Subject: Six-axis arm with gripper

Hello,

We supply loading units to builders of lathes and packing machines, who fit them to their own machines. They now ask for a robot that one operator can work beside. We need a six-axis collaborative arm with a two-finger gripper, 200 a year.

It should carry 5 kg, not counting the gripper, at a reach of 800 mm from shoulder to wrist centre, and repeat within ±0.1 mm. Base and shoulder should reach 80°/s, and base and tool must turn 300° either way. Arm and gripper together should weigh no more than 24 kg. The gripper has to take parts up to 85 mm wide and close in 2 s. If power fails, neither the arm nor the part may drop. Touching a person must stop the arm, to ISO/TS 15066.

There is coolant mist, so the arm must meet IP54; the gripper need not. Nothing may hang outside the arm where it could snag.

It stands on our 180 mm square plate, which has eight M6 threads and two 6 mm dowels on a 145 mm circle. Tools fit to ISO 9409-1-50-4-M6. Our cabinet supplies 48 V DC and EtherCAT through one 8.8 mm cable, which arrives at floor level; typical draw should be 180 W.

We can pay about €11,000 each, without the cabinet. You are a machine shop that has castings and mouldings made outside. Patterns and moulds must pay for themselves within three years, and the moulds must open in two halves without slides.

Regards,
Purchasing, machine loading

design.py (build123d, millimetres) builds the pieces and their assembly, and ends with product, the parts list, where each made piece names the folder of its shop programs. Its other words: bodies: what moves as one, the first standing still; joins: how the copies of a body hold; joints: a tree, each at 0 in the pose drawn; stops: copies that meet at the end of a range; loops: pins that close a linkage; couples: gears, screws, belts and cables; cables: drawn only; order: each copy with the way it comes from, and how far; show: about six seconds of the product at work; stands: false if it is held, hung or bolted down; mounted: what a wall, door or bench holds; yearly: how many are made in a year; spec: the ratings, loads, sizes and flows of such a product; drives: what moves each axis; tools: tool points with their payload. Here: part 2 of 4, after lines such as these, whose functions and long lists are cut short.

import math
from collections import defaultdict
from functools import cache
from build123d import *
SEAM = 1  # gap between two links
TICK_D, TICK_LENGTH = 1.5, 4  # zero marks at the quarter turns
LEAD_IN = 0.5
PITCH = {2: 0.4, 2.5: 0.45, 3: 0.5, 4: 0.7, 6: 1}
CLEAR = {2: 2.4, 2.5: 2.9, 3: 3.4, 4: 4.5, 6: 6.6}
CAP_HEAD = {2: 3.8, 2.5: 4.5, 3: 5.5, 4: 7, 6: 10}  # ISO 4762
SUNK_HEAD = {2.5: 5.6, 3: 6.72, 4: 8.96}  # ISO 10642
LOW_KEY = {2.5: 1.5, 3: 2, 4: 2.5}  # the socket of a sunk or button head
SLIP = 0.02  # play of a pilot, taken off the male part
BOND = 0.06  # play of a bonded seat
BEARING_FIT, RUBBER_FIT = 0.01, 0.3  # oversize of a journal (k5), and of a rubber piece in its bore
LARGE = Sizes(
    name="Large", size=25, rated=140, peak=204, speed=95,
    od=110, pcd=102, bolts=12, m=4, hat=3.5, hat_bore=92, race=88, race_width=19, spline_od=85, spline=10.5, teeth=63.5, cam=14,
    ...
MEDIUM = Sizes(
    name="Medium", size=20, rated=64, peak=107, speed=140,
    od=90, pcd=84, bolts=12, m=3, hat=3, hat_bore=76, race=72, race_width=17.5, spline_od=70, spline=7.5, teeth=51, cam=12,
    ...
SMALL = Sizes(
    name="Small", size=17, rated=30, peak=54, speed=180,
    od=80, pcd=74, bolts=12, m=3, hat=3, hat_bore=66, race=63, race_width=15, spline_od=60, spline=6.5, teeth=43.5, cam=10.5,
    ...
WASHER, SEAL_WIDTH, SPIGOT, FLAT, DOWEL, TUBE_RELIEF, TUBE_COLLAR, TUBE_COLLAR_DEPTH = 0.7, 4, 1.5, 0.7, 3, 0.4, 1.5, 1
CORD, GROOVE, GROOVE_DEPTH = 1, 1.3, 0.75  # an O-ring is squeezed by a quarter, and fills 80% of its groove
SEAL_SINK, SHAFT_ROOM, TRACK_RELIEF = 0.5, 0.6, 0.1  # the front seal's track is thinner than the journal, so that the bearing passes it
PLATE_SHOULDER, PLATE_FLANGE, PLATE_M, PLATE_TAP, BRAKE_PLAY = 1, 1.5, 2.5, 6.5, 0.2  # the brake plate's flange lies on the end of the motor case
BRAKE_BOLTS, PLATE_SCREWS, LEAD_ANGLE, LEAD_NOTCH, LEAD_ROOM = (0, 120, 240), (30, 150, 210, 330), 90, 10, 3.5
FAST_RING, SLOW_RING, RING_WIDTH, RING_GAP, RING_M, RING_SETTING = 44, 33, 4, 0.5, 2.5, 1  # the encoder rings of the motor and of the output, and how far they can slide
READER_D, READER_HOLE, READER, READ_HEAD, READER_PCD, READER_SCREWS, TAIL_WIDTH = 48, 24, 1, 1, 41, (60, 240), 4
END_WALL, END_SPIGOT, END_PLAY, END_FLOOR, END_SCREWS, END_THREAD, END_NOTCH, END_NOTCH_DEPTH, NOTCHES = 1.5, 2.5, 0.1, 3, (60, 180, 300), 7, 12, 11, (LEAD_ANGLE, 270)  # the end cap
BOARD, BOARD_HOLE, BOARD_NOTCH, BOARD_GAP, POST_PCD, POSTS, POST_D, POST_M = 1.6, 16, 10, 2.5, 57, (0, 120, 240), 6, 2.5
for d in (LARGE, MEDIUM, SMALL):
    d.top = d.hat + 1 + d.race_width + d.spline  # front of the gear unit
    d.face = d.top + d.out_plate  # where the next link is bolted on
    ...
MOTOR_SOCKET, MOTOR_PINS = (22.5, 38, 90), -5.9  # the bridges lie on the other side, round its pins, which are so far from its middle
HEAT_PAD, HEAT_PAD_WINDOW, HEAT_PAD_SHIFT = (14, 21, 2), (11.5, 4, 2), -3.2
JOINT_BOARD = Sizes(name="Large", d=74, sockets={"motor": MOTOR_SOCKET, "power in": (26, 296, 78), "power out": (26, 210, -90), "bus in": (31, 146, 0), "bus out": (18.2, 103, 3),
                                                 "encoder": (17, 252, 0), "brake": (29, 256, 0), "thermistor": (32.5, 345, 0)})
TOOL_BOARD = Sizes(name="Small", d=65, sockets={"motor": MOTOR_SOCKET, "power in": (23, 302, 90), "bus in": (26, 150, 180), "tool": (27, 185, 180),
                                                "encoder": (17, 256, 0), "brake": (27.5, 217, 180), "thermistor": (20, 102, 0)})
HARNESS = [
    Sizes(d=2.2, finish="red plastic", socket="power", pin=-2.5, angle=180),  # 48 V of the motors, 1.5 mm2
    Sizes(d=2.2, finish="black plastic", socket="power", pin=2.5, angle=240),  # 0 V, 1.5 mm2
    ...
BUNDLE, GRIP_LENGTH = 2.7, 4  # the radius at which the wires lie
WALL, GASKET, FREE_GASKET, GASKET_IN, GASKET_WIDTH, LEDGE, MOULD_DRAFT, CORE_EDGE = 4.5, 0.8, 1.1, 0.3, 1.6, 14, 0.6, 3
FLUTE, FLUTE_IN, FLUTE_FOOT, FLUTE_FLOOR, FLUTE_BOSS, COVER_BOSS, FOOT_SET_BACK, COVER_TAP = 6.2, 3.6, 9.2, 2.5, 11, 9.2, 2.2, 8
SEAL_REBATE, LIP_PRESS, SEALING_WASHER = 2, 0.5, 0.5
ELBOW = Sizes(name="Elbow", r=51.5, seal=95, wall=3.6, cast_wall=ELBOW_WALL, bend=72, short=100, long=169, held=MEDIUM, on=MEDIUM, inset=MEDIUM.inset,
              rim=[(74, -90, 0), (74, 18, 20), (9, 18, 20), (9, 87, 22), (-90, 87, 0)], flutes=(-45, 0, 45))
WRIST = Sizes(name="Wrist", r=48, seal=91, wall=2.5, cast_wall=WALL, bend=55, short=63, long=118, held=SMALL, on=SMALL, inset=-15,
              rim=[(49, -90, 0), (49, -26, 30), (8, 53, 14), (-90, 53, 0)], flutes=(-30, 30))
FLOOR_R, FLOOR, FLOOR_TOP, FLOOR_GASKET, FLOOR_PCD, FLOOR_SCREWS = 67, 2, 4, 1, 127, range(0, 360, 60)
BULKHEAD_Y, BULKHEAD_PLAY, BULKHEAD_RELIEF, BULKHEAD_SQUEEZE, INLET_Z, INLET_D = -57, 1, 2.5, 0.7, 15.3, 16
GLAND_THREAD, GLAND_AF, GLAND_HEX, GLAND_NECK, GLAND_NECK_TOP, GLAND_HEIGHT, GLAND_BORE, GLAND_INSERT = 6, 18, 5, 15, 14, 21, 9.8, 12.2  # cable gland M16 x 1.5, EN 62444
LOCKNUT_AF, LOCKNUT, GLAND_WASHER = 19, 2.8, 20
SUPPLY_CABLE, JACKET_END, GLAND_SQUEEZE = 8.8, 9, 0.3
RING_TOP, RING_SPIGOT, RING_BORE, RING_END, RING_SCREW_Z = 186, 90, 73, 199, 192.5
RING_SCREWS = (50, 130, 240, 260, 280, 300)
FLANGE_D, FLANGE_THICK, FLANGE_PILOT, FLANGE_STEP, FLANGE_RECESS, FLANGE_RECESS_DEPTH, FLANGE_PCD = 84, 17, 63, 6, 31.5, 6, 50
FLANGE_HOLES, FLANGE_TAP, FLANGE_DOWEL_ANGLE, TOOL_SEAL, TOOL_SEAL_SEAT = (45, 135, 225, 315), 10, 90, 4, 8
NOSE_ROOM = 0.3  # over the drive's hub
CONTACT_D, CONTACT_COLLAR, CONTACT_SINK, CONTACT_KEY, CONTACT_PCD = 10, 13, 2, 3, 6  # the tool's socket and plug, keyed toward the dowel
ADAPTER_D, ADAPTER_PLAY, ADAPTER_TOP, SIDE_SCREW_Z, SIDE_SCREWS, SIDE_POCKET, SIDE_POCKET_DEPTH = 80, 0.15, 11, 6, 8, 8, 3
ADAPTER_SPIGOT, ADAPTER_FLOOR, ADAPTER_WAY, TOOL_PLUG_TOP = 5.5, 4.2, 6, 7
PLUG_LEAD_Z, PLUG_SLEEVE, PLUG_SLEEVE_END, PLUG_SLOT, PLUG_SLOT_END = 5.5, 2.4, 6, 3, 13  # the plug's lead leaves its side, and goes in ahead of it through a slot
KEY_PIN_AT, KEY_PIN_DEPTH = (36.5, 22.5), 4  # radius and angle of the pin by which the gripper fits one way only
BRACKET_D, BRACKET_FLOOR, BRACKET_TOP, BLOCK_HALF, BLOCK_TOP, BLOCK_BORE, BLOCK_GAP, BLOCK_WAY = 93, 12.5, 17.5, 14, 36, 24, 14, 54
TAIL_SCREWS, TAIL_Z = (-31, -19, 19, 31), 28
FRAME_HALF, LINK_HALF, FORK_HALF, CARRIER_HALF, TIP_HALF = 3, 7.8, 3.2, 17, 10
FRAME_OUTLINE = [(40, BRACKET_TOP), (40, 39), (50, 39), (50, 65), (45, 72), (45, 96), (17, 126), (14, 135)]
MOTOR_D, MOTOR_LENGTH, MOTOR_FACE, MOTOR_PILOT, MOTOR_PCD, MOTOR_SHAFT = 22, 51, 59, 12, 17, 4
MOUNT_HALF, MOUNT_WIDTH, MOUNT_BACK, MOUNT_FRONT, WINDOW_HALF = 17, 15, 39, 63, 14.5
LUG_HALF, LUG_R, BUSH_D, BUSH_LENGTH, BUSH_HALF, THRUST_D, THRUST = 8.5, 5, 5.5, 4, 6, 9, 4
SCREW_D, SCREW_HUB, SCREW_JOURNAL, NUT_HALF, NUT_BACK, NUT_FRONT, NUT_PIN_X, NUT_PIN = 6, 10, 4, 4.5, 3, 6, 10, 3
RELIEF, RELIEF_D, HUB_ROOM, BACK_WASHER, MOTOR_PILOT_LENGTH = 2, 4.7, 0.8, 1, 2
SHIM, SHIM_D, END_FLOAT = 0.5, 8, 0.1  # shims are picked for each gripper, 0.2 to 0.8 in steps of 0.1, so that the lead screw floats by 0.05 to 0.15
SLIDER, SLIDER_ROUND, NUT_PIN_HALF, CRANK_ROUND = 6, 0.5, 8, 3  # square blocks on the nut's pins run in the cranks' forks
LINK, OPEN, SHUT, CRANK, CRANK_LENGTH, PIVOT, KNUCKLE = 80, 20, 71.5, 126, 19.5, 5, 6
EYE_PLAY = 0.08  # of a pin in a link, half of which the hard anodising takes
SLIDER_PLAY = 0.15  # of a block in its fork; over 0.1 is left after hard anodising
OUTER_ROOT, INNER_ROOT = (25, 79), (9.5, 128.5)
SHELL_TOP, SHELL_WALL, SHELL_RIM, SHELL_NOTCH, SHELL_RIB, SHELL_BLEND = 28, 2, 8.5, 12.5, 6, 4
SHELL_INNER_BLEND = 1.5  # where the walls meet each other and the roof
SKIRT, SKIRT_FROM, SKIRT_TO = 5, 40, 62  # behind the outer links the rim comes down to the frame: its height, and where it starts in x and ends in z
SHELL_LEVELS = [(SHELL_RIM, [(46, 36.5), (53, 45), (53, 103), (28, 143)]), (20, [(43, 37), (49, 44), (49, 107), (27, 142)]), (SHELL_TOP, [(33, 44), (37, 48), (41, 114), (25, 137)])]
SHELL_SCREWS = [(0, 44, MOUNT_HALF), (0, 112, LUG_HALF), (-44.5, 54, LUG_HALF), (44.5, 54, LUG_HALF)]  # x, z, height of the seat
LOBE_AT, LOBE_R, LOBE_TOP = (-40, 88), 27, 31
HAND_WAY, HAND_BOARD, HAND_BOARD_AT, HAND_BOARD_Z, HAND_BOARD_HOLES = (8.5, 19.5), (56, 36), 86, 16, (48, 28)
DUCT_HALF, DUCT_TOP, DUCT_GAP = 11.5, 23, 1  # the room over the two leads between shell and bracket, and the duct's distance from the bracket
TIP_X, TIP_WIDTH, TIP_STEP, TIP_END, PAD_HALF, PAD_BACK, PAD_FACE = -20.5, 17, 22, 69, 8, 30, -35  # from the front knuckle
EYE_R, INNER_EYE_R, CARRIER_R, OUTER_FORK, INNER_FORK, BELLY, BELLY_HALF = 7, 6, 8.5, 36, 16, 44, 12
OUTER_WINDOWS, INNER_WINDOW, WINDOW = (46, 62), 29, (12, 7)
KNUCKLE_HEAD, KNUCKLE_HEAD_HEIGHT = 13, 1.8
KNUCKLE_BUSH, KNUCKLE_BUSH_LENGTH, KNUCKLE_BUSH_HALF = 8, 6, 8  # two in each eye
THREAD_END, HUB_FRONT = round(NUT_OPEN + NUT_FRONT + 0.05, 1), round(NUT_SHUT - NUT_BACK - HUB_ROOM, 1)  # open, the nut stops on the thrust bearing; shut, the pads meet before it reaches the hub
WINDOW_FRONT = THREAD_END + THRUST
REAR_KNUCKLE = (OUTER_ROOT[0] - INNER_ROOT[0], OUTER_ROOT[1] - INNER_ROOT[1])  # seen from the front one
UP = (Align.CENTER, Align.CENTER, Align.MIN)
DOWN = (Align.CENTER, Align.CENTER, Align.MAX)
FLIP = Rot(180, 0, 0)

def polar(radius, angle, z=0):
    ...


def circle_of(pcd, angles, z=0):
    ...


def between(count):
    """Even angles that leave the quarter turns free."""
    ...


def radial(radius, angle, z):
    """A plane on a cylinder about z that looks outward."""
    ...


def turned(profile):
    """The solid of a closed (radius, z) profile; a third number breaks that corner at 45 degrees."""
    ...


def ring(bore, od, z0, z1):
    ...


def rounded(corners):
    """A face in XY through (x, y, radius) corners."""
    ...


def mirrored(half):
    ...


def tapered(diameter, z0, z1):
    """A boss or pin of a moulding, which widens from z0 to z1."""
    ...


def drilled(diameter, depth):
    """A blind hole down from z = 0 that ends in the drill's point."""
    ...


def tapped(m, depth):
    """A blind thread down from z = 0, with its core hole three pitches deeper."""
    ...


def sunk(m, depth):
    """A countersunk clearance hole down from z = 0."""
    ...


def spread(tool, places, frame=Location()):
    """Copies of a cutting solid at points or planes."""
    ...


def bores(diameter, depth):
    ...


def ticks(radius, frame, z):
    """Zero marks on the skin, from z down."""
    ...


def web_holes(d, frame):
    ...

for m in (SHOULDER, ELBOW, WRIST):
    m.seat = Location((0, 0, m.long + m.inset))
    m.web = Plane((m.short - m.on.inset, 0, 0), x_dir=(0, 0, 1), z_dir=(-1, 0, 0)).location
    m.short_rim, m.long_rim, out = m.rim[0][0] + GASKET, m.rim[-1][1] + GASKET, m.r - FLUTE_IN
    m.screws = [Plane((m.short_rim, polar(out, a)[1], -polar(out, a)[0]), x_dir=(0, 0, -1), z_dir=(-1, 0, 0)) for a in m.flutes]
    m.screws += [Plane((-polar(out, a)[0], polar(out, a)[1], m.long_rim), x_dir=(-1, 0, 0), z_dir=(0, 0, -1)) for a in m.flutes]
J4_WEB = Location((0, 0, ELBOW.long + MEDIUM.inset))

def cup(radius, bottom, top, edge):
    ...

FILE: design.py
def forearm_ring_profile():
    d, z = MEDIUM, J4_WEB.position.Z
    low, recess, spigot = ELBOW.long + SEAM / 2 - z, d.out_od / 2 + 2, (RING_SPIGOT - SLIP) / 2
    return [(d.pilot / 2, 0, LEAD_IN), (recess, 0), (recess, low, LEAD_IN), (ELBOW.r, low, 0.3), (ELBOW.r, RING_TOP + 0.2 - z, 0.4), (spigot, RING_TOP + 0.2 - z),
            (spigot, RING_END - z, LEAD_IN), (RING_BORE / 2, RING_END - z, LEAD_IN), (RING_BORE / 2, d.web), (d.pilot / 2, d.web, LEAD_IN)]


def make_forearm_ring():
    z = J4_WEB.position.Z
    with BuildPart() as collar:
        add(turned(forearm_ring_profile()))
        add(web_holes(MEDIUM, Location()) + ticks(ELBOW.r, Location(), TICK_LENGTH + SEAM / 2 - MEDIUM.inset), mode=Mode.SUBTRACT)
        add(spread(bores(4, 11), [radial(RING_SPIGOT / 2 + 1, angle, RING_SCREW_Z - z) for angle in RING_SCREWS]), mode=Mode.SUBTRACT)
    return collar.part


# ---------------------------------------------------------------- drives, made pieces


def motor_case_profile(d):
    pilot, body, spigot = (d.case_od - SLIP) / 2, d.case_od / 2 - 0.3, (d.hat_bore - SLIP) / 2
    bore, rim, wall, seal_floor = (d.stator + BOND) / 2, d.stator / 2 - d.rim + 0.6, -d.case_flange, SPIGOT - SEAL_WIDTH - 0.2
    return [(d.seal / 2, SPIGOT, LEAD_IN), (spigot, SPIGOT, 0.3), (spigot, 0), (d.od / 2, 0, 0.3), (d.od / 2, wall, 0.3), (pilot, wall), (pilot, wall - 8), (body, wall - 9),
            (body, d.case_end, 0.2), (bore, d.case_end, LEAD_IN), (bore, d.stack_front), (rim, d.stack_front), (rim, wall), (d.collar / 2 + 1, wall), (d.collar / 2 + 1, seal_floor), (d.seal / 2, seal_floor)]


def plate_screws(d, radius):
    return [radial(radius, angle, (d.case_end + d.plate_front) / 2 + 0.7) for angle in PLATE_SCREWS]


def ring_groove(bore):
    """An O-ring lies against its outer wall; z = 0 is the face that it is cut in."""
    return ring(bore + 2 * (CORD - GROOVE), bore + 2 * CORD, -GROOVE_DEPTH, 0)


def motor_case(d):
    with BuildPart() as case:
        add(turned(motor_case_profile(d)))
        add(spread(bores(CLEAR[d.m], d.case_flange), circle_of(d.pcd, between(d.bolts))) + spread(bores(d.m, d.case_flange), circle_of(d.pcd, (90, 270))), mode=Mode.SUBTRACT)
        add(spread(sunk(PLATE_M, 6), plate_screws(d, d.case_od / 2 - 0.5)), mode=Mode.SUBTRACT)
        add(ring_groove(d.hat_ring), mode=Mode.SUBTRACT)
    return case.part


def rotor_shaft_profile(d):
    journal, seat, rotor_front = (d.journal + BEARING_FIT) / 2, (d.rotor_bore - BOND) / 2, d.stack_front + 2
    bearing, bore = d.back + SPIGOT + d.bearing_width, d.shaft_bore / 2
    tip, front, cam, shoulder, end = d.seal_seat - SHAFT_ROOM, d.front + d.bearing_width, d.top - d.cam, d.fast + RING_SETTING, d.slow + RING_SETTING
    return [(bore, tip, 0.3), (d.track / 2, tip, 0.3), (d.track / 2, front), (journal, front), (journal, cam),
            (d.collar / 2, cam, 1), (d.collar / 2, rotor_front + 2), (seat + 1.5, rotor_front + 2), (seat + 1.5, rotor_front), (seat, rotor_front),
            (seat, d.stack_back - 2, LEAD_IN), (journal + 1.5, d.stack_back - 2), (journal + 1.5, bearing), (journal, bearing), (journal, d.back + 1), (d.hub / 2, d.back + 0.5),
            (d.hub / 2, shoulder), ((d.ring_seat - SLIP) / 2, shoulder), ((d.ring_seat - SLIP) / 2, end, 0.3), (bore, end, 0.3)]


def flats(d, play=0):
    """What the two flats that drive the brake disc leave of a round section."""
    with BuildSketch() as section:
        Circle(d.hub / 2 + play)
        Rectangle(d.hub + 2, d.hub - 2 * FLAT + 2 * play, mode=Mode.INTERSECT)
    return section.sketch


def cam_depth(d):
    return d.cam_bolt - d.cam + d.cam_sink + 2 * PITCH[d.cam_m]


def rotor_shaft(d):
    with BuildPart() as shaft:
        add(turned(rotor_shaft_profile(d)))
        with BuildSketch(Plane.XY.offset(d.back)):
            Circle(d.hub / 2 + 1)
            add(flats(d), mode=Mode.SUBTRACT)
        extrude(amount=-d.brake - RING_GAP - RING_WIDTH, mode=Mode.SUBTRACT)
        add(spread(tapped(d.cam_m, cam_depth(d)), circle_of(d.cam_pcd, between(4), d.top - d.cam)), mode=Mode.SUBTRACT)
    return shaft.part


def brake_plate_profile(d):
    od, lip, seat = d.stator / 2, d.bearing / 2 - 1.5, (d.bearing + BOND / 2) / 2  # the bonded rear bearing takes the wave generator's thrust both ways
    flange, neck, recess, end = d.case_od / 2 - 0.3, (d.stator - END_PLAY) / 2 + END_WALL, (d.brake_od + BRAKE_PLAY) / 2, d.back - END_SPIGOT
    return [(od, d.plate_front, LEAD_IN), (od, d.case_end), (flange, d.case_end, 0.2), (flange, d.cap_rim, 0.2), (neck, d.cap_rim), (neck, end, 0.3), (recess, end, 0.3), (recess, d.back),
            (lip, d.back, 0.3), (lip, d.back + SPIGOT), (seat, d.back + SPIGOT), (seat, d.plate_front, LEAD_IN)]


def lead_notch(d, angle, width, inner):
    """An open way for leads, from a radius out through the rim."""
    with BuildSketch() as notch:
        with Locations(Rot(0, 0, angle) * Pos(inner + d.stator / 4, 0)):
            SlotOverall(d.stator / 2, width)
    return notch.sketch


def plate_notch(d):
    return lead_notch(d, LEAD_ANGLE, LEAD_NOTCH, d.lead_radius - LEAD_ROOM)


def brake_plate(d):
    """Its flange alone sets it along the axis; the bonded stator ends well short of it."""
    with BuildPart() as plate:
        add(turned(brake_plate_profile(d)))
        extrude(Pos(0, 0, d.back - END_SPIGOT) * plate_notch(d), amount=d.plate + END_SPIGOT, mode=Mode.SUBTRACT)
        add(spread(bores(3, d.plate), circle_of(d.brake_pcd, BRAKE_BOLTS, d.plate_front)) + spread(tapped(PLATE_M, PLATE_TAP), plate_screws(d, d.stator / 2)), mode=Mode.SUBTRACT)
    return plate.part


def end_cap_profile(d):
    od, bore, seat, hub = d.case_od / 2 - 0.3, d.stator / 2 + END_WALL, (d.tail_bearing + SLIP) / 2, d.tail_bearing / 2 + 3
    return [(bore, d.cap_rim, 0.3), (od, d.cap_rim, 0.3), (od, d.board_front, 0.3), (hub, d.board_front), (hub, d.tube_end), (seat, d.tube_end, 0.3), (seat, d.end_floor, 0.3), (bore, d.end_floor)]


def end_cap_bosses(d):
    """What stands up from the cap's back: the hub of the tube's bearing, and the posts of the board."""
    with BuildSketch() as bosses:
        Circle(d.tail_bearing / 2 + 2)
        with Locations(*circle_of(POST_PCD, POSTS)):
            Circle(POST_D / 2)
    return bosses.sketch


def end_notches(d):
    return [lead_notch(d, angle, END_NOTCH, max(d.lead_radius - LEAD_ROOM - 1, READER_D / 2 + 1)) for angle in NOTCHES]


def end_cap(d):
    """It closes the drive round the brake, centres the cable tube and the encoders' reader, and leads the board's heat into the motor case.
    Three screws, tightened to 0.5 N m, draw its rim onto the brake plate's flange."""
    with BuildPart() as cap:
        add(turned(end_cap_profile(d)))
        with BuildSketch(Plane.XY.offset(d.end_back)):
            Circle(d.case_od / 2)
            add(end_cap_bosses(d), mode=Mode.SUBTRACT)
        extrude(amount=-BOARD_GAP, mode=Mode.SUBTRACT)
        with BuildSketch(Plane.XY.offset(d.end_back)):
            add(end_notches(d))
        extrude(amount=END_NOTCH_DEPTH, mode=Mode.SUBTRACT)
        add(spread(FLIP * sunk(3, END_FLOOR), circle_of(d.brake_pcd, END_SCREWS, d.end_back + 0.2)), mode=Mode.SUBTRACT)
        add(spread(bores(POST_M, END_FLOOR + BOARD_GAP), circle_of(POST_PCD, POSTS, d.end_floor)) + spread(bores(2, END_FLOOR), circle_of(READER_PCD, READER_SCREWS, d.end_floor)), mode=Mode.SUBTRACT)
    return cap.part


def output_flange_profile(d):
    pilot, collar, sink = (d.pilot - SLIP) / 2, d.tube / 2 + TUBE_COLLAR + 0.3, d.nose - TUBE_COLLAR_DEPTH
    return [(d.tube / 2, sink, 0.3), (collar, sink), (collar, d.nose), (pilot, d.nose, LEAD_IN), (pilot, d.face), (d.out_od / 2, d.face, LEAD_IN), (d.out_od / 2, d.top - SPIGOT, 0.3), ((d.spline_od + SLIP) / 2, d.top - SPIGOT, 0.3),
            ((d.spline_od + SLIP) / 2, d.top), (d.bearing / 2, d.top, LEAD_IN), (d.bearing / 2, d.washer_seat),
            (d.front_seal / 2, d.washer_seat, 0.3), (d.front_seal / 2, d.seal_seat), (d.tube / 2, d.seal_seat)]


def output_flange(d):
    with BuildPart() as flange:
        add(turned(output_flange_profile(d)))
        add(Pos(0, 0, d.top) * FLIP * ring_groove(d.spline_ring), mode=Mode.SUBTRACT)
        add(spread(bores(CLEAR[d.m], d.out_plate), circle_of(d.out_pcd, between(d.out_bolts), d.face)), mode=Mode.SUBTRACT)
        add(spread(sunk(3, d.out_plate), circle_of(d.out_pcd, (0, 180), d.face - 0.2)) + spread(bores(DOWEL - 0.02, d.out_plate), [polar(d.out_pcd / 2, 270, d.face)]), mode=Mode.SUBTRACT)
    return flange.part


def cable_tube_profile(d):
    bore, od, seat, tail = d.tube_bore / 2, (d.tube - TUBE_RELIEF) / 2, (d.tube - BOND) / 2, (d.tail + BEARING_FIT) / 2
    sink, shoulder = d.nose - TUBE_COLLAR_DEPTH, d.slow + RING_SETTING
    return [(bore, d.nose), (seat + TUBE_COLLAR, d.nose), (seat + TUBE_COLLAR, sink), (seat, sink), (seat, d.seal_seat), (od, d.seal_seat - 0.5),
            (od, shoulder), (tail, shoulder), (tail, d.tube_end, 0.3), (bore, d.tube_end)]


def cable_tube(d):
    with BuildPart() as tube:
        add(turned(cable_tube_profile(d)))
    return tube.part


def drive_board(b):
    with BuildPart() as board:
        with BuildSketch():
            Circle(b.d / 2)
            Circle(BOARD_HOLE / 2, mode=Mode.SUBTRACT)
            with Locations(*circle_of(POST_PCD, [-angle for angle in POSTS])):
                Circle(2.7 / 2, mode=Mode.SUBTRACT)
            with Locations(*circle_of(b.d, NOTCHES)):  # the drive's own leads come round here
                Circle(BOARD_NOTCH / 2, mode=Mode.SUBTRACT)
        extrude(amount=BOARD)
    return board.part


def make_large_motor_case():
    return motor_case(LARGE)


def make_large_rotor_shaft():
    return rotor_shaft(LARGE)


def make_large_brake_plate():
    return brake_plate(LARGE)


def make_large_end_cap():
    return end_cap(LARGE)


def make_large_output_flange():
    return output_flange(LARGE)


def make_large_cable_tube():
    return cable_tube(LARGE)


def make_large_drive_board():
    return drive_board(JOINT_BOARD)


def make_medium_motor_case():
    return motor_case(MEDIUM)


def make_medium_rotor_shaft():
    return rotor_shaft(MEDIUM)


def make_medium_brake_plate():
    return brake_plate(MEDIUM)


def make_medium_end_cap():
    return end_cap(MEDIUM)


def make_medium_output_flange():
    return output_flange(MEDIUM)


def make_medium_cable_tube():
    return cable_tube(MEDIUM)


def make_small_motor_case():
    return motor_case(SMALL)


def make_small_rotor_shaft():
    return rotor_shaft(SMALL)


def make_small_brake_plate():
    return brake_plate(SMALL)


def make_small_end_cap():
    return end_cap(SMALL)


def make_small_output_flange():
    return output_flange(SMALL)


def make_small_cable_tube():
    return cable_tube(SMALL)


def make_small_drive_board():
    return drive_board(TOOL_BOARD)


def tool_flange_profile():
    d, step = SMALL, FLANGE_THICK - FLANGE_STEP
    floor, room = FLANGE_THICK - FLANGE_RECESS_DEPTH, d.nose - d.face + NOSE_ROOM
    return [(d.pilot / 2, 0, LEAD_IN), (FLANGE_D / 2, 0, 1), (FLANGE_D / 2, step, LEAD_IN), ((FLANGE_PILOT - SLIP) / 2, step), ((FLANGE_PILOT - SLIP) / 2, FLANGE_THICK, LEAD_IN),
            (FLANGE_RECESS / 2, FLANGE_THICK, LEAD_IN), (FLANGE_RECESS / 2, floor), (CONTACT_D / 2, floor), (CONTACT_D / 2, room), (d.pilot / 2, room)]


def contact_collar(play=0):
    """The collar of the tool's socket and of its plug; its key points at the dowel."""
    with BuildSketch() as collar:
        Circle((CONTACT_COLLAR - play) / 2)
        with Locations(polar(CONTACT_COLLAR / 2, FLANGE_DOWEL_ANGLE)):
            Circle((CONTACT_KEY - play) / 2)
    return collar.sketch


def make_tool_flange():  # ISO 9409-1-50-4-M6
    d = SMALL
    bolts = circle_of(d.out_pcd, between(d.out_bolts), FLANGE_THICK)
    with BuildPart() as flange:
        add(turned(tool_flange_profile()))
        add(spread(bores(CLEAR[d.m], FLANGE_THICK), bolts) + spread(bores(CAP_HEAD[d.m] + 0.5, FLANGE_THICK - d.web), bolts), mode=Mode.SUBTRACT)
        add(spread(tapped(6, FLANGE_TAP), circle_of(FLANGE_PCD, FLANGE_HOLES, FLANGE_THICK)) + spread(drilled(6, 8), circle_of(FLANGE_PCD, [FLANGE_DOWEL_ANGLE], FLANGE_THICK)), mode=Mode.SUBTRACT)
        extrude(Pos(0, 0, FLANGE_THICK - FLANGE_RECESS_DEPTH) * contact_collar(), amount=-CONTACT_SINK, mode=Mode.SUBTRACT)
        add(spread(FLIP * drilled(DOWEL + 0.03, 7), [polar(d.out_pcd / 2, 270)]), mode=Mode.SUBTRACT)
    return flange.part


# ---------------------------------------------------------------- drives, bought pieces


def pierced(body, *tools):
    with BuildPart() as piece:
        add(body)
        for tool in tools:
            add(tool, mode=Mode.SUBTRACT)
    return piece.part


def outer_holes(d, z, depth):
    return spread(bores(CLEAR[d.m], depth), circle_of(d.pcd, [*between(d.bolts), 90, 270], z))


def flexspline(d):
    wall, skin = d.teeth / 2 - 0.1, d.hat - 0.6
    hat = turned([(d.hat_bore / 2, 0), (d.od / 2, 0), (d.od / 2, d.hat), (wall, d.hat), (wall, d.top - 0.5), (wall - 0.8, d.top - 0.5), (wall - 0.8, skin), (d.hat_bore / 2, skin)])
    return pierced(hat, outer_holes(d, d.hat, d.hat))


def race(d, radius):
    """The vee in which the crossed rollers run."""
    middle = d.hat + 0.5 + d.race_width / 2
    return [(radius, middle - 2.5), (radius + 2.5, middle), (radius, middle + 2.5)]


def output_bearing_outer(d):
    bore, top = d.race / 2 + 0.05, d.hat + d.race_width
    return pierced(turned([(bore, top), (d.od / 2, top, LEAD_IN), (d.od / 2, d.hat), (bore, d.hat), *race(d, bore)]), outer_holes(d, top, d.race_width))


def output_bearing_inner(d):
    od, top = d.race / 2, d.top - d.spline
    return turned([(d.teeth / 2 + 2, d.hat + 1), (od, d.hat + 1), *race(d, od), (od, top), (d.teeth / 2 + 2, top)])


def circular_spline(d):
    bolts = spread(bores(d.m, d.spline), circle_of(d.out_pcd, between(d.out_bolts), d.top))
    return pierced(ring(d.teeth, d.spline_od, d.top - d.spline, d.top), bolts, spread(bores(3, d.spline), circle_of(d.out_pcd, (0, 180), d.top)))


def wave_generator(d):
    bore, cam, back, teeth = d.journal / 2 + 0.02, d.teeth / 2 - 1, d.top - d.cam, d.top - d.spline
    body = turned([(bore, back), (d.collar / 2, back), (d.collar / 2, teeth), (cam, teeth), (cam, d.top - 0.5), (bore + 1.5, d.top - 0.5), (bore + 1.5, d.front), (bore, d.front)])
    bolts = circle_of(d.cam_pcd, between(4), d.front)
    return pierced(body, spread(bores(CLEAR[d.cam_m], d.front - back), bolts), spread(bores(CAP_HEAD[d.cam_m] + 0.3, d.front - d.top + d.cam_sink), bolts))


def stator_stack(d):
    with BuildPart() as stack:
        add(ring(d.air, d.stator, d.stack_back, d.stack_front))
        with Locations((0, 0, d.stack_back)), PolarLocations(d.air / 2, 18):
            Box(2.4, 1.2, d.stack, align=UP, mode=Mode.SUBTRACT)  # slot mouths
    return stack.part


def stator_windings(d):
    inner, outer = d.air / 2 + 1.3, d.stator / 2 - d.rim
    with BuildPart() as coils:
        for z, way in ((d.stack_front, 1), (d.stack_back, -1)):
            add(turned([(inner, z), (outer, z), (outer, z + way * d.coil, 1), (inner, z + way * d.coil, 1)]))
            with Locations((0, 0, z + way * d.coil)), PolarLocations((inner + outer) / 2, 18, 10):
                Box(outer - inner + 2, 1, d.coil, mode=Mode.SUBTRACT)  # between the coils
    return coils.part


def magnet_rotor(d):
    with BuildPart() as rotor:
        add(ring(d.rotor_bore, d.air - 1.2, d.stack_back - 2, d.stack_front + 2))
        with Locations((0, 0, d.stack_back - 2)), PolarLocations(d.air / 2, 20):
            Box(5, 0.6, d.stack + 4, align=UP, mode=Mode.SUBTRACT)  # between the magnets
    return rotor.part


def disc_room(d, play):
    return d.back - 2.5 + play, d.back - 5.5 - play, d.brake_pcd / 2 - 5 + play


def brake_body(d):
    """Pressure plate, armature and magnet with its coil and springs."""
    front, back, rim = disc_room(d, 0.05)
    bore = d.hub / 2 + 1
    body = turned([(bore, d.back), (d.brake_od / 2, d.back, LEAD_IN), (d.brake_od / 2, d.brake_back, LEAD_IN), (bore, d.brake_back), (bore, back), (rim + 0.5, back), (rim + 0.5, front), (bore, front)])
    bolts = circle_of(d.brake_pcd, BRAKE_BOLTS, d.brake_back)
    notch = Pos(0, d.lead_radius - LEAD_ROOM, d.brake_back) * Box(LEAD_NOTCH, 20, d.brake, align=(Align.CENTER, Align.MIN, Align.MIN))
    return pierced(body, notch, spread(FLIP * bores(CLEAR[3], d.brake), bolts), spread(FLIP * bores(CAP_HEAD[3] + 0.4, brake_sink(d)), bolts),
                   spread(FLIP * bores(3, END_THREAD), circle_of(d.brake_pcd, END_SCREWS, d.brake_back)))


def brake_sink(d):
    return d.brake + d.plate - 1.5 - d.brake_bolt


def brake_disc(d):
    front, back, rim = disc_room(d, 0)
    with BuildPart() as disc:
        with BuildSketch(Plane.XY.offset(back)):
            Circle(rim)
            add(flats(d, 0.03), mode=Mode.SUBTRACT)
        extrude(amount=front - back)
    return disc.part


def encoder_ring(body, od):
    """z = 0 is its front. It slides on its seat until a gauge on the brake plate's flange gives the heads' gap, and its set screw locks it there."""
    return pierced(body, spread(bores(RING_M, od / 2), [radial(od / 2, 90, -RING_WIDTH / 2)]))


def motor_encoder_ring(d):
    return encoder_ring(ring(d.ring_seat, FAST_RING, -RING_WIDTH, 0), FAST_RING)


def output_encoder_ring(d):
    bore = d.tail + BEARING_FIT + SLIP
    return encoder_ring(ring(bore, SLOW_RING, -RING_WIDTH, 0) + ring(bore, d.tail + 1.5, d.end_floor - d.slow, -RING_WIDTH), SLOW_RING)


def encoder_reader():
    """Two opposed heads read each ring, which cancels its run-out."""
    with BuildPart() as reader:
        with BuildSketch():
            Circle(READER_D / 2)
            Circle(READER_HOLE / 2, mode=Mode.SUBTRACT)
            with Locations(*circle_of(READER_PCD, READER_SCREWS)):
                Circle(CLEAR[2] / 2, mode=Mode.SUBTRACT)
        extrude(amount=READER)
        for track, height in ((SLOW_RING, READ_HEAD), (FAST_RING, READ_HEAD + RING_WIDTH + RING_GAP)):
            with Locations((0, 0, READER)), PolarLocations(track / 2 - 2.2, 2):
                Box(4, 5, height, align=UP)
    return reader.part


def heat_pad():
    """It is squeezed by a quarter between the bridges and the end cap; the motor socket's pins stand in its window."""
    radius, angle, _ = MOTOR_SOCKET
    with BuildPart() as pad:
        with Locations(Rot(0, 0, angle) * Pos(radius, HEAT_PAD_SHIFT)):
            Box(*HEAT_PAD, align=DOWN)
        with Locations(Rot(0, 0, angle) * Pos(radius, MOTOR_PINS)):
            Box(*HEAT_PAD_WINDOW, align=DOWN, mode=Mode.SUBTRACT)
    return pad.part


def lip_seal(bore, od, width):
    return turned([(od / 2, 0), (od / 2, width), (od / 2 - 1.2, width), (od / 2 - 1.2, 1.2), (bore / 2 + 1.5, 1.2), (bore / 2 + 1.2, width - 0.5), (bore / 2, width - 1), (bore / 2, width - 1.6), (bore / 2 + 0.6, 0)])


def shaft_seal(d):
    return lip_seal(d.collar, d.seal, SEAL_WIDTH)


def front_seal(d):
    return lip_seal(d.track, d.front_seal, d.front_seal_width)


def o_ring(bore):
    with BuildPart() as cord:
        Torus((bore + CORD) / 2, CORD / 2)
    return cord.part


def tool_seal():
    return lip_seal(FLANGE_D, WRIST.seal, TOOL_SEAL)


def wave_washer(d):  # its waves press in this gap; drawn flat
    return ring(d.bearing - 5, d.bearing - 0.4, 0, WASHER)


def seam_ring(m):
    """Its body sits in the rebate, and the next link bends its thin lip back."""
    r, tip = (m.seal + RUBBER_FIT) / 2, SEAM + LIP_PRESS
    return turned([(r - 2, -SEAL_REBATE), (r, -SEAL_REBATE), (r, -0.4), (r - 1.3, -0.4), (r + 0.3, tip - 0.3), (r - 0.1, tip), (r - 2, -0.3)])


def lie(wire):
    return polar(BUNDLE, wire.angle)[:2]

def harness_grip(wires, hole, length, collar):
    """A slit rubber plug that holds each wire, so that no contact is pulled. Between two of them the wires lie loose, with 6 mm of slack, and wind round each other as the joint turns."""
    with BuildPart() as plug:
        add(turned([(0, -length), ((hole + RUBBER_FIT) / 2, -length, 0.2), ((hole + RUBBER_FIT) / 2, 0), (hole / 2 + collar, 0), (hole / 2 + collar, 1, 0.4), (0, 1)]))
        for wire in wires:
            with Locations(Rot(0, 0, wire.angle) * Pos(BUNDLE, 0)):
                Cylinder(wire.d / 2, 2 * length + 2, mode=Mode.SUBTRACT)
                Box(hole, 0.2, 2 * length + 2, align=(Align.MIN, Align.CENTER, Align.CENTER), mode=Mode.SUBTRACT)
    return plug.part


def tube_grip(d):
    return harness_grip(HARNESS, d.tube_bore, GRIP_LENGTH, 1)


def board_grip(wires):
    """z = 0 is the board's outer face, and its collar looks down."""
    return mirror(harness_grip(wires, BOARD_HOLE, BOARD, 1.2), Plane.XY)


def bearing_ring(bore, od, width, outer):
    split = bore / 2 + 0.15 * (od - bore) + 0.01 * outer
    track, back = [(split, 0), (split, width / 2 - 1), (split + 0.6, width / 2), (split, width / 2 + 1), (split, width)], (od if outer else bore) / 2
    return turned([*track, (back, width, 0.3), (back, 0, 0.3)])


def shaft_bearing(d, outer):
    return bearing_ring(d.journal, d.bearing, d.bearing_width, outer)


def tube_bearing(d, outer):
    return bearing_ring(d.tail, d.tail_bearing, TAIL_WIDTH, outer)


def inlet():
    """The body of the cable gland; z = 0 is the face that bears on its washer."""
    with BuildPart() as body:
        add(hexagon(GLAND_AF, GLAND_HEX, GLAND_HEX))
        add(turned([(0, -GLAND_THREAD), (INLET_D / 2, -GLAND_THREAD, 0.3), (INLET_D / 2, 0), (GLAND_NECK / 2, 0), (GLAND_NECK / 2, GLAND_NECK_TOP), (0, GLAND_NECK_TOP)]))
        with Locations((0, 0, GLAND_NECK_TOP)):
            CounterBoreHole(GLAND_BORE / 2, GLAND_INSERT / 2, GLAND_NECK_TOP - GLAND_HEX)
    return body.part


def inlet_insert():
    """The cap's cone squeezes it onto the cable's jacket."""
    bore, top = SUPPLY_CABLE / 2 - GLAND_SQUEEZE, GLAND_HEIGHT - 1.5
    return turned([(bore, GLAND_HEX), (GLAND_INSERT / 2, GLAND_HEX), (GLAND_INSERT / 2, GLAND_NECK_TOP), (GLAND_BORE / 2, top), (bore, top)])


def inlet_cap():
    low = GLAND_HEX + 1
    with BuildPart() as cap:
        with Locations((0, 0, low)):
            Cylinder(GLAND_AF / 2 - 0.4, GLAND_HEIGHT - low, align=UP)
        fillet(cap.edges().group_by(Axis.Z)[-1], 3)
        add(hexagon(GLAND_AF, GLAND_NECK_TOP, GLAND_NECK_TOP - low))
        add([FLIP * bores(GLAND_NECK, GLAND_NECK_TOP), FLIP * bores(GLAND_BORE, GLAND_HEIGHT), inlet_insert()], mode=Mode.SUBTRACT)
    return cap.part


def inlet_seal():
    return ring(INLET_D, GLAND_WASHER, 0, FLOOR_GASKET)


def inlet_nut():
    return pierced(hexagon(LOCKNUT_AF, 0, LOCKNUT), bores(INLET_D, LOCKNUT))


def supply_cable():  # its cores go on to the plugs of J1's board; the 5 m from the gland to the cabinet are left out
    return Pos(0, 0, GLAND_HEIGHT) * bores(SUPPLY_CABLE, GLAND_HEIGHT + JACKET_END)


def contact_body(length):
    """z = 0 is its face."""
    with BuildPart() as body:
        extrude(contact_collar(BOND), amount=-CONTACT_SINK)
        Cylinder((CONTACT_D - BOND) / 2, length, align=DOWN)
    return body.part


def tool_socket():
    """Its four pads lie flush in the floor of the flange's recess, and its potted lead goes down the cable tube."""
    return pierced(contact_body(CONTACT_SINK + 1), spread(bores(2.5, 0.1), circle_of(CONTACT_PCD, between(4))))


# ---------------------------------------------------------------- fasteners


def hexagon(af, z, depth):
    with BuildPart() as prism:
        with BuildSketch(Plane.XY.offset(z)):
            RegularPolygon(af / 2, 6, major_radius=False)
        extrude(amount=-depth)
    return prism.part


@cache
def cap_screw(m, length):
    head = CAP_HEAD[m] / 2
    return pierced(turned([(0, -length), (m / 2, -length, 0.12 * m), (m / 2, 0), (head, 0), (head, m, 0.1 * m), (0, m)]), hexagon({2: 1.5, 2.5: 2, 3: 2.5, 4: 3, 6: 5}[m], m, 0.55 * m))


def sealing_screw(m, length):
    return ring(m, 2 * m, 0, SEALING_WASHER) + Pos(0, 0, SEALING_WASHER) * cap_screw(m, length)


def button_screw(m, length):
    head, top = 0.95 * m, 0.55 * m
    with BuildPart() as screw:
        with BuildSketch(Plane.XZ):
            with BuildLine():
                Polyline((0.39 * m, top), (0, top), (0, -length), (0.38 * m, -length), (m / 2, 0.12 * m - length), (m / 2, 0), (head, 0), (head, 0.08 * m))
                RadiusArc((head, 0.08 * m), (0.39 * m, top), -1.1 * m)
            make_face()
        revolve(axis=Axis.Z)
        add(hexagon(LOW_KEY[m], top, 0.35 * m), mode=Mode.SUBTRACT)
    return screw.part


@cache
def sunk_screw(m, length):
    head = SUNK_HEAD[m] / 2
    return pierced(turned([(0, -length), (m / 2, -length, 0.12 * m), (m / 2, m / 2 - head), (head, 0), (0, 0)]), hexagon(LOW_KEY[m], 0, 0.37 * m))


@cache
def dowel(diameter, length):
    return turned([(0, 0), (diameter / 2, 0, 0.3), (diameter / 2, length, 0.3), (0, length)])


def set_screw(m, length):
    return pierced(bores(m, length), hexagon({2.5: 1.3, 3: 1.5}[m], 0, 1.2))


def tapping_screw():
    return turned([(0, -6.5), (1.1, -6.5, 0.6), (1.1, 0), (2, 0), (2, 1.6, 0.6), (0, 1.6)])


def slotted_head():
    with BuildPart() as head:
        add(turned([(0, 0), (KNUCKLE_HEAD / 2, 0), (KNUCKLE_HEAD / 2, KNUCKLE_HEAD_HEIGHT, 0.5), (0, KNUCKLE_HEAD_HEIGHT)]))
        with Locations((0, 0, KNUCKLE_HEAD_HEIGHT)):
            Box(KNUCKLE_HEAD, 1.2, 0.9, align=DOWN, mode=Mode.SUBTRACT)
    return head.part


def knuckle_sleeve():
    length = 2 * CARRIER_HALF  # the screw seats on its end
    return pierced(slotted_head() + bores(KNUCKLE - 0.05, length), Pos(0, 0, 12 - length) * bores(4, 12))


def wrapped_bush(bore, od, length):
    """It is sold oversize, and takes its size from the bore that it is pressed into."""
    wall = (od - bore) / 2
    with BuildPart() as bush:
        Cylinder(od / 2, length, align=UP)
        chamfer(bush.edges().filter_by(GeomType.CIRCLE), 0.6 * wall, 0.6 * wall * math.tan(math.radians(20)), reference=bush.faces().filter_by(GeomType.CYLINDER)[0])
        Cylinder(bore / 2, 3 * length, mode=Mode.SUBTRACT)
        chamfer(bush.edges().filter_by(GeomType.CIRCLE).filter_by(lambda edge: abs(edge.radius - bore / 2) < 0.01), 0.2 * wall)
        with Locations((0, -od / 2, 0)):
            Box(0.1 + 0.008 * od, od, 3 * length, mode=Mode.SUBTRACT)  # the joint
    return bush.part


def knuckle_bush():
    return wrapped_bush(KNUCKLE, KNUCKLE_BUSH, KNUCKLE_BUSH_LENGTH)


def knuckle_screw():
    return slotted_head() + bores(4, 10)


# ---------------------------------------------------------------- gripper

TOOL_FACE = WRIST.inset + FLANGE_THICK  # the flange's face, from the wrist's seam
ADAPTER_BACK, ADAPTER_SEAT = TOOL_FACE - ADAPTER_SPIGOT, TOOL_FACE + 4


def adapter_profile():
    spigot, rim = (FLANGE_RECESS - SLIP) / 2, (ADAPTER_D - ADAPTER_PLAY) / 2
    return [(CONTACT_D / 2, ADAPTER_BACK), (spigot, ADAPTER_BACK, LEAD_IN), (spigot, TOOL_FACE), (rim, TOOL_FACE, 0.3), (rim, ADAPTER_TOP, LEAD_IN),
            (BLOCK_BORE / 2, ADAPTER_TOP, LEAD_IN), (BLOCK_BORE / 2, ADAPTER_FLOOR), (CONTACT_D / 2, ADAPTER_FLOOR)]


def side_screws(radius):
    return [radial(radius, k * 360 / SIDE_SCREWS, SIDE_SCREW_Z) for k in range(SIDE_SCREWS)]


def plug_slot():
    with BuildSketch() as slot:
        with Locations((0, -PLUG_SLOT_END / 2)):
            SlotOverall(PLUG_SLOT_END, PLUG_SLOT, rotation=90)
    return slot.sketch


def make_gripper_adapter():  # ISO 9409-1-50-4-M6
    bolts = circle_of(FLANGE_PCD, FLANGE_HOLES, ADAPTER_TOP)
    with BuildPart() as adapter:
        add(turned(adapter_profile()))
        with BuildSketch(Plane.XY.offset(ADAPTER_FLOOR)):  # way of the lead, past the motor's end
            SlotCenterPoint((0, -BLOCK_WAY / 4), (0, ADAPTER_WAY / 2 - BLOCK_WAY / 2), ADAPTER_WAY)
        extrude(amount=ADAPTER_TOP, mode=Mode.SUBTRACT)
        add(spread(bores(CLEAR[6], ADAPTER_TOP), bolts) + spread(bores(CAP_HEAD[6] + 0.5, ADAPTER_TOP - ADAPTER_SEAT), bolts), mode=Mode.SUBTRACT)
        add(spread(bores(5.98, ADAPTER_TOP), circle_of(FLANGE_PCD, [FLANGE_DOWEL_ANGLE], ADAPTER_TOP)) + spread(tapped(4, 5.5), side_screws(ADAPTER_D / 2)), mode=Mode.SUBTRACT)
        add(spread(bores(DOWEL - 0.02, ADAPTER_TOP), [polar(*KEY_PIN_AT, ADAPTER_TOP)]), mode=Mode.SUBTRACT)
        extrude(Pos(0, 0, ADAPTER_BACK) * contact_collar(), amount=CONTACT_SINK, mode=Mode.SUBTRACT)
        extrude(Pos(0, 0, ADAPTER_BACK) * plug_slot(), amount=ADAPTER_FLOOR - ADAPTER_BACK, mode=Mode.SUBTRACT)
    return adapter.part


def tool_plug():  # its spring pins meet the socket's pads when the adapter is bolted on
    with BuildPart() as plug:
        add(Pos(0, 0, ADAPTER_BACK) * Rot(0, 180, 0) * contact_body(TOOL_PLUG_TOP - ADAPTER_BACK))
        add(spread(bores(1, FLANGE_RECESS_DEPTH - ADAPTER_SPIGOT + 0.1), circle_of(CONTACT_PCD, between(4), ADAPTER_BACK)))
        add(radial(PLUG_SLEEVE_END, 270, PLUG_LEAD_Z) * bores(PLUG_SLEEVE, PLUG_SLEEVE_END))
    return plug.part


def bracket_profile():
    bore, low = ADAPTER_D / 2, SEAM / 2
    return [(BLOCK_BORE / 2, BRACKET_FLOOR), (bore - 6, BRACKET_FLOOR), (bore - 6, ADAPTER_TOP), (bore, ADAPTER_TOP), (bore, low, LEAD_IN), (BRACKET_D / 2, low, LEAD_IN),
            (BRACKET_D / 2, BLOCK_TOP, LEAD_IN), (BLOCK_BORE / 2, BLOCK_TOP)]


def tail_screws(y):
    return [Plane((x, y, TAIL_Z), x_dir=(1, 0, 0), z_dir=(0, -1, 0)) for x in TAIL_SCREWS]


def make_gripper_bracket():
    with BuildPart() as bracket:
        add(turned(bracket_profile()))
        with BuildSketch(Plane.XY.offset(BRACKET_TOP)):  # four cheeks stay, which hold the frame's tail
            Circle(BRACKET_D)
            Rectangle(2 * BRACKET_D, 2 * BLOCK_HALF, mode=Mode.SUBTRACT)
            Rectangle(2 * BRACKET_D, 2 * FRAME_HALF + 0.05)
        extrude(amount=BLOCK_TOP, mode=Mode.SUBTRACT)
        with BuildSketch(Plane.XY.offset(BRACKET_FLOOR)):
            SlotOverall(BLOCK_WAY, BLOCK_GAP, rotation=90)
        extrude(amount=BLOCK_TOP, mode=Mode.SUBTRACT)
        add(spread(bores(CLEAR[4], 8), side_screws(BRACKET_D / 2)) + spread(bores(SIDE_POCKET, SIDE_POCKET_DEPTH), side_screws(BRACKET_D / 2)), mode=Mode.SUBTRACT)
        add(spread(bores(CLEAR[3], BLOCK_HALF), tail_screws(-BLOCK_HALF)) + spread(bores(3, BLOCK_HALF), tail_screws(0)), mode=Mode.SUBTRACT)
        add(spread(FLIP * drilled(DOWEL + 0.03, KEY_PIN_DEPTH + 0.8), [polar(*KEY_PIN_AT, ADAPTER_TOP)]), mode=Mode.SUBTRACT)
    return bracket.part


ALONG_HAND = Plane((0, 0, 0), x_dir=(-1, 0, 0), z_dir=(0, 1, 0))  # between the flat pieces' frame and the gripper's axis, either way
MOTOR_SCREWS = circle_of(MOTOR_PCD, (90, 270), MOUNT_FRONT)
PIVOTS = [(side * x, y) for x, y in (OUTER_ROOT, INNER_ROOT) for side in (1, -1)]


def frame_levels():
    """The frame's outlines, each with the height that it has above and below the middle."""
    with BuildSketch() as plate:
        add(rounded(mirrored([(x, y, 3.5 if (x, y) == (40, 39) else 2) for x, y in FRAME_OUTLINE])))
        add(rounded(mirrored([(MOTOR_D / 2 + 0.5, 0, 0), (MOTOR_D / 2 + 0.5, MOUNT_BACK, 3.5)])), mode=Mode.SUBTRACT)
        add(rounded(mirrored([(WINDOW_HALF, MOUNT_FRONT, 3.5), (WINDOW_HALF, WINDOW_FRONT, 3.5)])), mode=Mode.SUBTRACT)
    with BuildSketch() as mount:
        add(rounded(mirrored([(MOUNT_WIDTH, MOUNT_BACK, 2), (MOUNT_WIDTH, MOUNT_FRONT, 2)])))
    with BuildSketch() as lugs:
        with Locations(*[(x, y) for x, y, seat in SHELL_SCREWS if seat == LUG_HALF]):
            Circle(LUG_R - 0.5)
    with BuildSketch() as boss:
        add(rounded(mirrored([(BUSH_HALF, WINDOW_FRONT, 1), (BUSH_HALF, SHELL_SCREWS[1][1] + LUG_R, 3)])))
    return [(plate.sketch, FRAME_HALF), (boss.sketch, BUSH_HALF), (lugs.sketch, LUG_HALF), (mount.sketch, MOUNT_HALF)]


def make_gripper_frame():
    with BuildPart() as frame:
        for outline, half in frame_levels():
            extrude(outline, amount=half, dir=(0, 0, 1), both=True)
        along = ALONG_HAND.location
        add(along * turned([(0, MOUNT_BACK - 5), (MOTOR_D / 2 + 0.25, MOUNT_BACK - 5), (MOTOR_D / 2 + 0.25, MOTOR_FACE), (MOTOR_PILOT / 2, MOTOR_FACE), (MOTOR_PILOT / 2, MOUNT_FRONT + 1), (0, MOUNT_FRONT + 1)]), mode=Mode.SUBTRACT)
        add(spread(bores(CLEAR[2], MOUNT_FRONT - MOTOR_FACE), MOTOR_SCREWS, along) + spread(FLIP * drilled(BUSH_D, BUSH_LENGTH + 1.5), [(0, 0, WINDOW_FRONT)], along), mode=Mode.SUBTRACT)
        add(spread(bores(3, 2 * MOUNT_HALF), [(x, y, MOUNT_HALF) for x, y, _ in SHELL_SCREWS]), mode=Mode.SUBTRACT)
        add(spread(bores(PIVOT - 0.02, 2 * FRAME_HALF), [(x, y, FRAME_HALF) for x, y in PIVOTS]) + spread(bores(CLEAR[3], 2 * FRAME_HALF), [(x, TAIL_Z, FRAME_HALF) for x in TAIL_SCREWS]), mode=Mode.SUBTRACT)
    return frame.part


def lead_screw_profile():
    back, shoulder = MOTOR_FACE + MOTOR_PILOT_LENGTH + SHIM + BACK_WASHER + END_FLOAT, THREAD_END
    end, journal = WINDOW_FRONT + BUSH_LENGTH + 0.3, SCREW_JOURNAL / 2 - 0.015
    return [(0, end), (journal, end, 0.3), (journal, shoulder), (SCREW_D / 2, shoulder, 0.6), (SCREW_D / 2, HUB_FRONT + RELIEF), (RELIEF_D / 2, HUB_FRONT + RELIEF), (RELIEF_D / 2, HUB_FRONT),
            (SCREW_HUB / 2, HUB_FRONT, 0.3), (SCREW_HUB / 2, back, 0.3), (0, back)]


SET_SCREW_Z, SHAFT_END = MOUNT_FRONT + 3, MOUNT_FRONT + 5


def make_lead_screw():
    with BuildPart() as screw:
        add(turned(lead_screw_profile()))
        add(Pos(0, 0, MOTOR_FACE) * FLIP * drilled(MOTOR_SHAFT + 0.02, SHAFT_END - MOTOR_FACE + 0.7), mode=Mode.SUBTRACT)
        add(spread(bores(3, SCREW_HUB / 2), [radial(SCREW_HUB / 2, 90, SET_SCREW_Z)]), mode=Mode.SUBTRACT)
    return screw.part


def nut_outline():
    return rounded(mirrored([(NUT_PIN_X + 3.5, -NUT_BACK, 2.5), (NUT_PIN_X + 3.5, NUT_FRONT, 2.5)]))


def make_drive_nut():
    with BuildPart() as nut:
        extrude(nut_outline(), amount=FRAME_HALF, both=True)
        with Locations((0, (NUT_FRONT - NUT_BACK) / 2)):
            Box(2 * NUT_HALF, NUT_FRONT + NUT_BACK, 2 * NUT_HALF)
        add(spread(bores(SCREW_D, NUT_FRONT + NUT_BACK), [(0, 0, NUT_FRONT)], ALONG_HAND.location), mode=Mode.SUBTRACT)
        add(spread(bores(NUT_PIN + 0.03, 2 * FRAME_HALF), [(side * NUT_PIN_X, 0, FRAME_HALF) for side in (-1, 1)]), mode=Mode.SUBTRACT)
    return nut.part


SLIDER_HALF = (NUT_PIN_HALF - FORK_HALF) / 2


def slider_outline():
    with BuildSketch() as outline:
        RectangleRounded(SLIDER, SLIDER, SLIDER_ROUND)
    return outline.sketch


def make_slide_block():
    """One is pressed on each end of a pin, which turns in the nut. They run in grease, and bear on the crank's flanks with 16 MPa at most."""
    with BuildPart() as block:
        extrude(slider_outline(), amount=SLIDER_HALF, both=True)
        Hole((NUT_PIN - 0.02) / 2)
    return block.part


def crank_slot():
    """The fork in which the slide blocks run."""
    with BuildSketch() as slot:
        with Locations(Rot(0, 0, CRANK) * Pos(CRANK_LENGTH, 0)):
            SlotCenterToCenter(2 * (CRANK_LENGTH - OUTER_ROOT[0] + NUT_PIN_X) + SLIDER, SLIDER + SLIDER_PLAY)
    return slot.sketch


def link_outline(root, crank=False):
    """A bar that runs flush with the back of its two eyes."""
    with BuildSketch() as outline:
        with Locations((0, 0), (LINK, 0)):
            Circle(root)
        Polygon((0, -root), (LINK, -root), (LINK, 1), (0, 1), align=None)
        if not crank:  # the inner link is deeper near its root
            Polygon((0, 0), (BELLY + 4, 0), (BELLY - 4, root), (0, root), align=None)
        if crank:
            add(Rot(0, 0, CRANK - 90) * rounded(mirrored([(root, 0, 0), (root, CRANK_LENGTH, CRANK_ROUND)])))
            add(crank_slot(), mode=Mode.SUBTRACT)
        fillet([v for v in outline.vertices() if 0.9 < v.Y < 1.1 and 1 < v.X < LINK], 4.2)
    return outline.sketch


def link_side(fork, windows):
    """What is cut through a link from its back: the fork and the windows."""
    with BuildSketch(Plane.XZ) as cuts:
        with Locations((fork - 30, 0)):
            RectangleRounded(60, 2 * FORK_HALF, 3.1)
        with Locations(*[(x, 0) for x in windows]):
            RectangleRounded(*WINDOW, 3.1)
    return cuts.sketch


def link_eyes():
    return [Pos(0, 0, BELLY_HALF) * bores(PIVOT + EYE_PLAY, 2 * BELLY_HALF), Pos(LINK, 0, BELLY_HALF) * bores(KNUCKLE_BUSH, 2 * BELLY_HALF)]


def make_outer_link():
    with BuildPart() as link:
        extrude(link_outline(EYE_R, True), amount=LINK_HALF, dir=(0, 0, 1), both=True)
        extrude(link_side(OUTER_FORK, OUTER_WINDOWS), amount=30, both=True, mode=Mode.SUBTRACT)
        add(link_eyes(), mode=Mode.SUBTRACT)
    return link.part


def make_inner_link():
    with BuildPart() as link:
        extrude(link_outline(INNER_EYE_R), amount=BELLY_HALF, dir=(0, 0, 1), both=True)
        with Locations((BELLY, 0, LINK_HALF)):
            Box(LINK, 30, BELLY_HALF, align=(Align.MIN, Align.CENTER, Align.MIN), mode=Mode.SUBTRACT)
        with Locations((BELLY, 0, -LINK_HALF)):
            Box(LINK, 30, BELLY_HALF, align=(Align.MIN, Align.CENTER, Align.MAX), mode=Mode.SUBTRACT)
        extrude(link_side(INNER_FORK, [INNER_WINDOW]), amount=30, both=True, mode=Mode.SUBTRACT)
        add(link_eyes(), mode=Mode.SUBTRACT)
    return link.part


def tip_outline(grown=0):
    half = TIP_WIDTH / 2 + grown
    return rounded([(TIP_X - half, TIP_STEP - 10, 0), (TIP_X + half, TIP_STEP - 10, 0), (TIP_X + half, TIP_END + grown, half - 0.01), (TIP_X - half, TIP_END + grown, half - 0.01)])


def carrier_outline():
    lean = math.degrees(math.atan2(REAR_KNUCKLE[1], REAR_KNUCKLE[0]))
    outer, inner = Vector(polar(CARRIER_R, lean + 90)), Vector(polar(CARRIER_R, lean - 90))
    rear, half = Vector(REAR_KNUCKLE) + Vector(polar(CARRIER_R, lean)), TIP_WIDTH / 2
    corner = lambda p, radius: (round(p.X, 3), round(p.Y, 3), radius)
    return rounded([corner(rear + inner, CARRIER_R - 0.01), corner(rear + outer, CARRIER_R - 0.01), corner(outer + Vector(polar(-4, lean)), 8), (TIP_X + half, 15, 6), (TIP_X + half, TIP_END, half - 0.01),
                    (TIP_X - half, TIP_END, half - 0.01), (TIP_X - half, 5, 12), corner(inner + Vector(polar(8, lean)), 8)])


def carrier_slots():
    lean = math.degrees(math.atan2(REAR_KNUCKLE[1], REAR_KNUCKLE[0]))
    with BuildSketch() as slots:
        with Locations((REAR_KNUCKLE[0] / 2, REAR_KNUCKLE[1] / 2)):
            SlotOverall(29, 6.5, rotation=lean)
        with Locations((TIP_X, TIP_END - 18.5)):
            SlotOverall(28, 8, rotation=90)
    return slots.sketch


CARRIER_STEPS = [(TIP_STEP, TIP_HALF + 3.5), (TIP_STEP + 3, TIP_HALF)]  # from here on, this thick above and below the middle
CARRIER_FORK, CARRIER_FORK_HALF, CARRIER_FORK_R = 11, KNUCKLE_BUSH_HALF + 0.08, 6.2
SLOT_CHAMFER, FLANK_HOLE, FLANK_HOLE_X = 1, 3, -6.5


def flank_hole():
    """A small hole goes through the carrier's slanted back into the fork; this is the plane of its mouth."""
    body = extrude(carrier_outline(), amount=CARRIER_HALF, both=True, mode=Mode.PRIVATE)
    mouth, outward = body.find_intersection_points(Axis((FLANK_HOLE_X, TIP_END, 0), (0, -1, 0)))[0]
    return Plane(mouth, z_dir=outward)


def make_finger_carrier():
    with BuildPart() as carrier:
        extrude(carrier_outline(), amount=CARRIER_HALF, dir=(0, 0, 1), both=True)
        extrude(carrier_slots(), amount=CARRIER_HALF, both=True, mode=Mode.SUBTRACT)
        for y, half in CARRIER_STEPS:
            for side, level in ((1, Align.MIN), (-1, Align.MAX)):
                with Locations((TIP_X, y, side * half)):
                    Box(60, TIP_END, CARRIER_HALF, align=(Align.CENTER, Align.MIN, level), mode=Mode.SUBTRACT)
        chamfer([edge for face in carrier.faces().filter_by(Plane.XY) for slot in face.inner_wires() for edge in slot.edges()], SLOT_CHAMFER)
        with BuildSketch(Plane.YZ):  # the links' eyes lie in this fork
            with Locations((CARRIER_FORK - 50, 0)):
                RectangleRounded(100, 2 * CARRIER_FORK_HALF, CARRIER_FORK_R)
        extrude(amount=40, both=True, mode=Mode.SUBTRACT)
        add(spread(bores(KNUCKLE + 0.02, 2 * CARRIER_HALF), [(0, 0, CARRIER_HALF), (*REAR_KNUCKLE, CARRIER_HALF)]), mode=Mode.SUBTRACT)
        add(flank_hole() * bores(FLANK_HOLE, FLANK_HOLE), mode=Mode.SUBTRACT)
    return carrier.part


def pad_outline():
    front, back = TIP_END + 4.5, TIP_X + TIP_WIDTH / 2 + 2.7
    with BuildSketch() as outline:
        add(rounded([(PAD_FACE, PAD_BACK, 0), (back, PAD_BACK, 0), (back, front, 11), (PAD_FACE + 4, front, 0), (PAD_FACE, front - 3, 0)]))
        with Locations((PAD_FACE - 24, PAD_BACK + 15)):  # hollow for round work
            Circle(27, mode=Mode.SUBTRACT)
        with Locations(*[(PAD_FACE, front - 5 - 2.4 * k) for k in range(4)]):  # ribs
            Rectangle(1.1, 1.1, rotation=45, mode=Mode.SUBTRACT)
        add(tip_outline(0.03), mode=Mode.SUBTRACT)
    return outline.sketch


def make_fingertip():
    with BuildPart() as pad:
        extrude(pad_outline(), amount=PAD_HALF, dir=(0, 0, 1), both=True)
    return pad.part


def shell_body(wall, lobe):
    with BuildPart() as body:
        for z, points in SHELL_LEVELS:
            with BuildSketch(Plane.XY.offset(z)):
                add(rounded(mirrored([(x, y, 5) for x, y in points])))
                if wall:
                    offset(amount=-1.4 * wall)
        loft(ruled=True)
        if wall:
            split(bisect_by=Plane.XY.offset(SHELL_TOP - wall), keep=Keep.BOTTOM)
            crease = SHELL_LEVELS[1][0]
            fillet(body.edges().filter_by_position(Axis.Z, crease - 0.1, crease + 0.1), SHELL_INNER_BLEND)
        fillet(body.edges().group_by(Axis.Z)[-1], SHELL_INNER_BLEND if wall else SHELL_BLEND)
        if lobe:
            add(Pos(*LOBE_AT) * cup(LOBE_R - wall, SHELL_RIM, LOBE_TOP - wall, 4 - wall))
    return body.part


def shell_skirts():
    with BuildSketch(Plane.XY.offset(SHELL_RIM)) as band:
        outline = rounded(mirrored([(x, y, 5) for x, y in SHELL_LEVELS[0][1]]))
        add(outline)
        add(offset(outline, amount=-SHELL_WALL, mode=Mode.PRIVATE), mode=Mode.SUBTRACT)
        Rectangle(4 * SKIRT_FROM, 2 * SKIRT_TO, mode=Mode.INTERSECT)
        Rectangle(2 * SKIRT_FROM, 2 * SKIRT_TO, mode=Mode.SUBTRACT)
    return extrude(band.sketch, amount=SKIRT, dir=(0, 0, -1), taper=2 * MOULD_DRAFT)


def board_holes():
    return [(x * HAND_BOARD_HOLES[0] / 2, y * HAND_BOARD_HOLES[1] / 2) for x in (-1, 1) for y in (-1, 1)]


def lead_duct():
    """It covers the two leads from the lower shell back to the bracket; its room is cut with the notches."""
    start, end, top = BRACKET_TOP + DUCT_GAP, MOUNT_BACK + 5, DUCT_TOP + SHELL_WALL
    with BuildPart() as duct:
        with BuildSketch(Plane.XY.offset(top)):
            with Locations((0, (start + end) / 2)):
                Rectangle(2 * (DUCT_HALF + SHELL_WALL), end - start)
        extrude(amount=BLOCK_HALF + 0.5 - top, taper=-2)
        fillet(duct.edges().group_by(Axis.Z)[-1], SHELL_INNER_BLEND)
    return duct.part


def shell_wells():
    return spread(tapered(CLEAR[3], 0, 3) + tapered(FLUTE, 3, SHELL_TOP), SHELL_SCREWS)
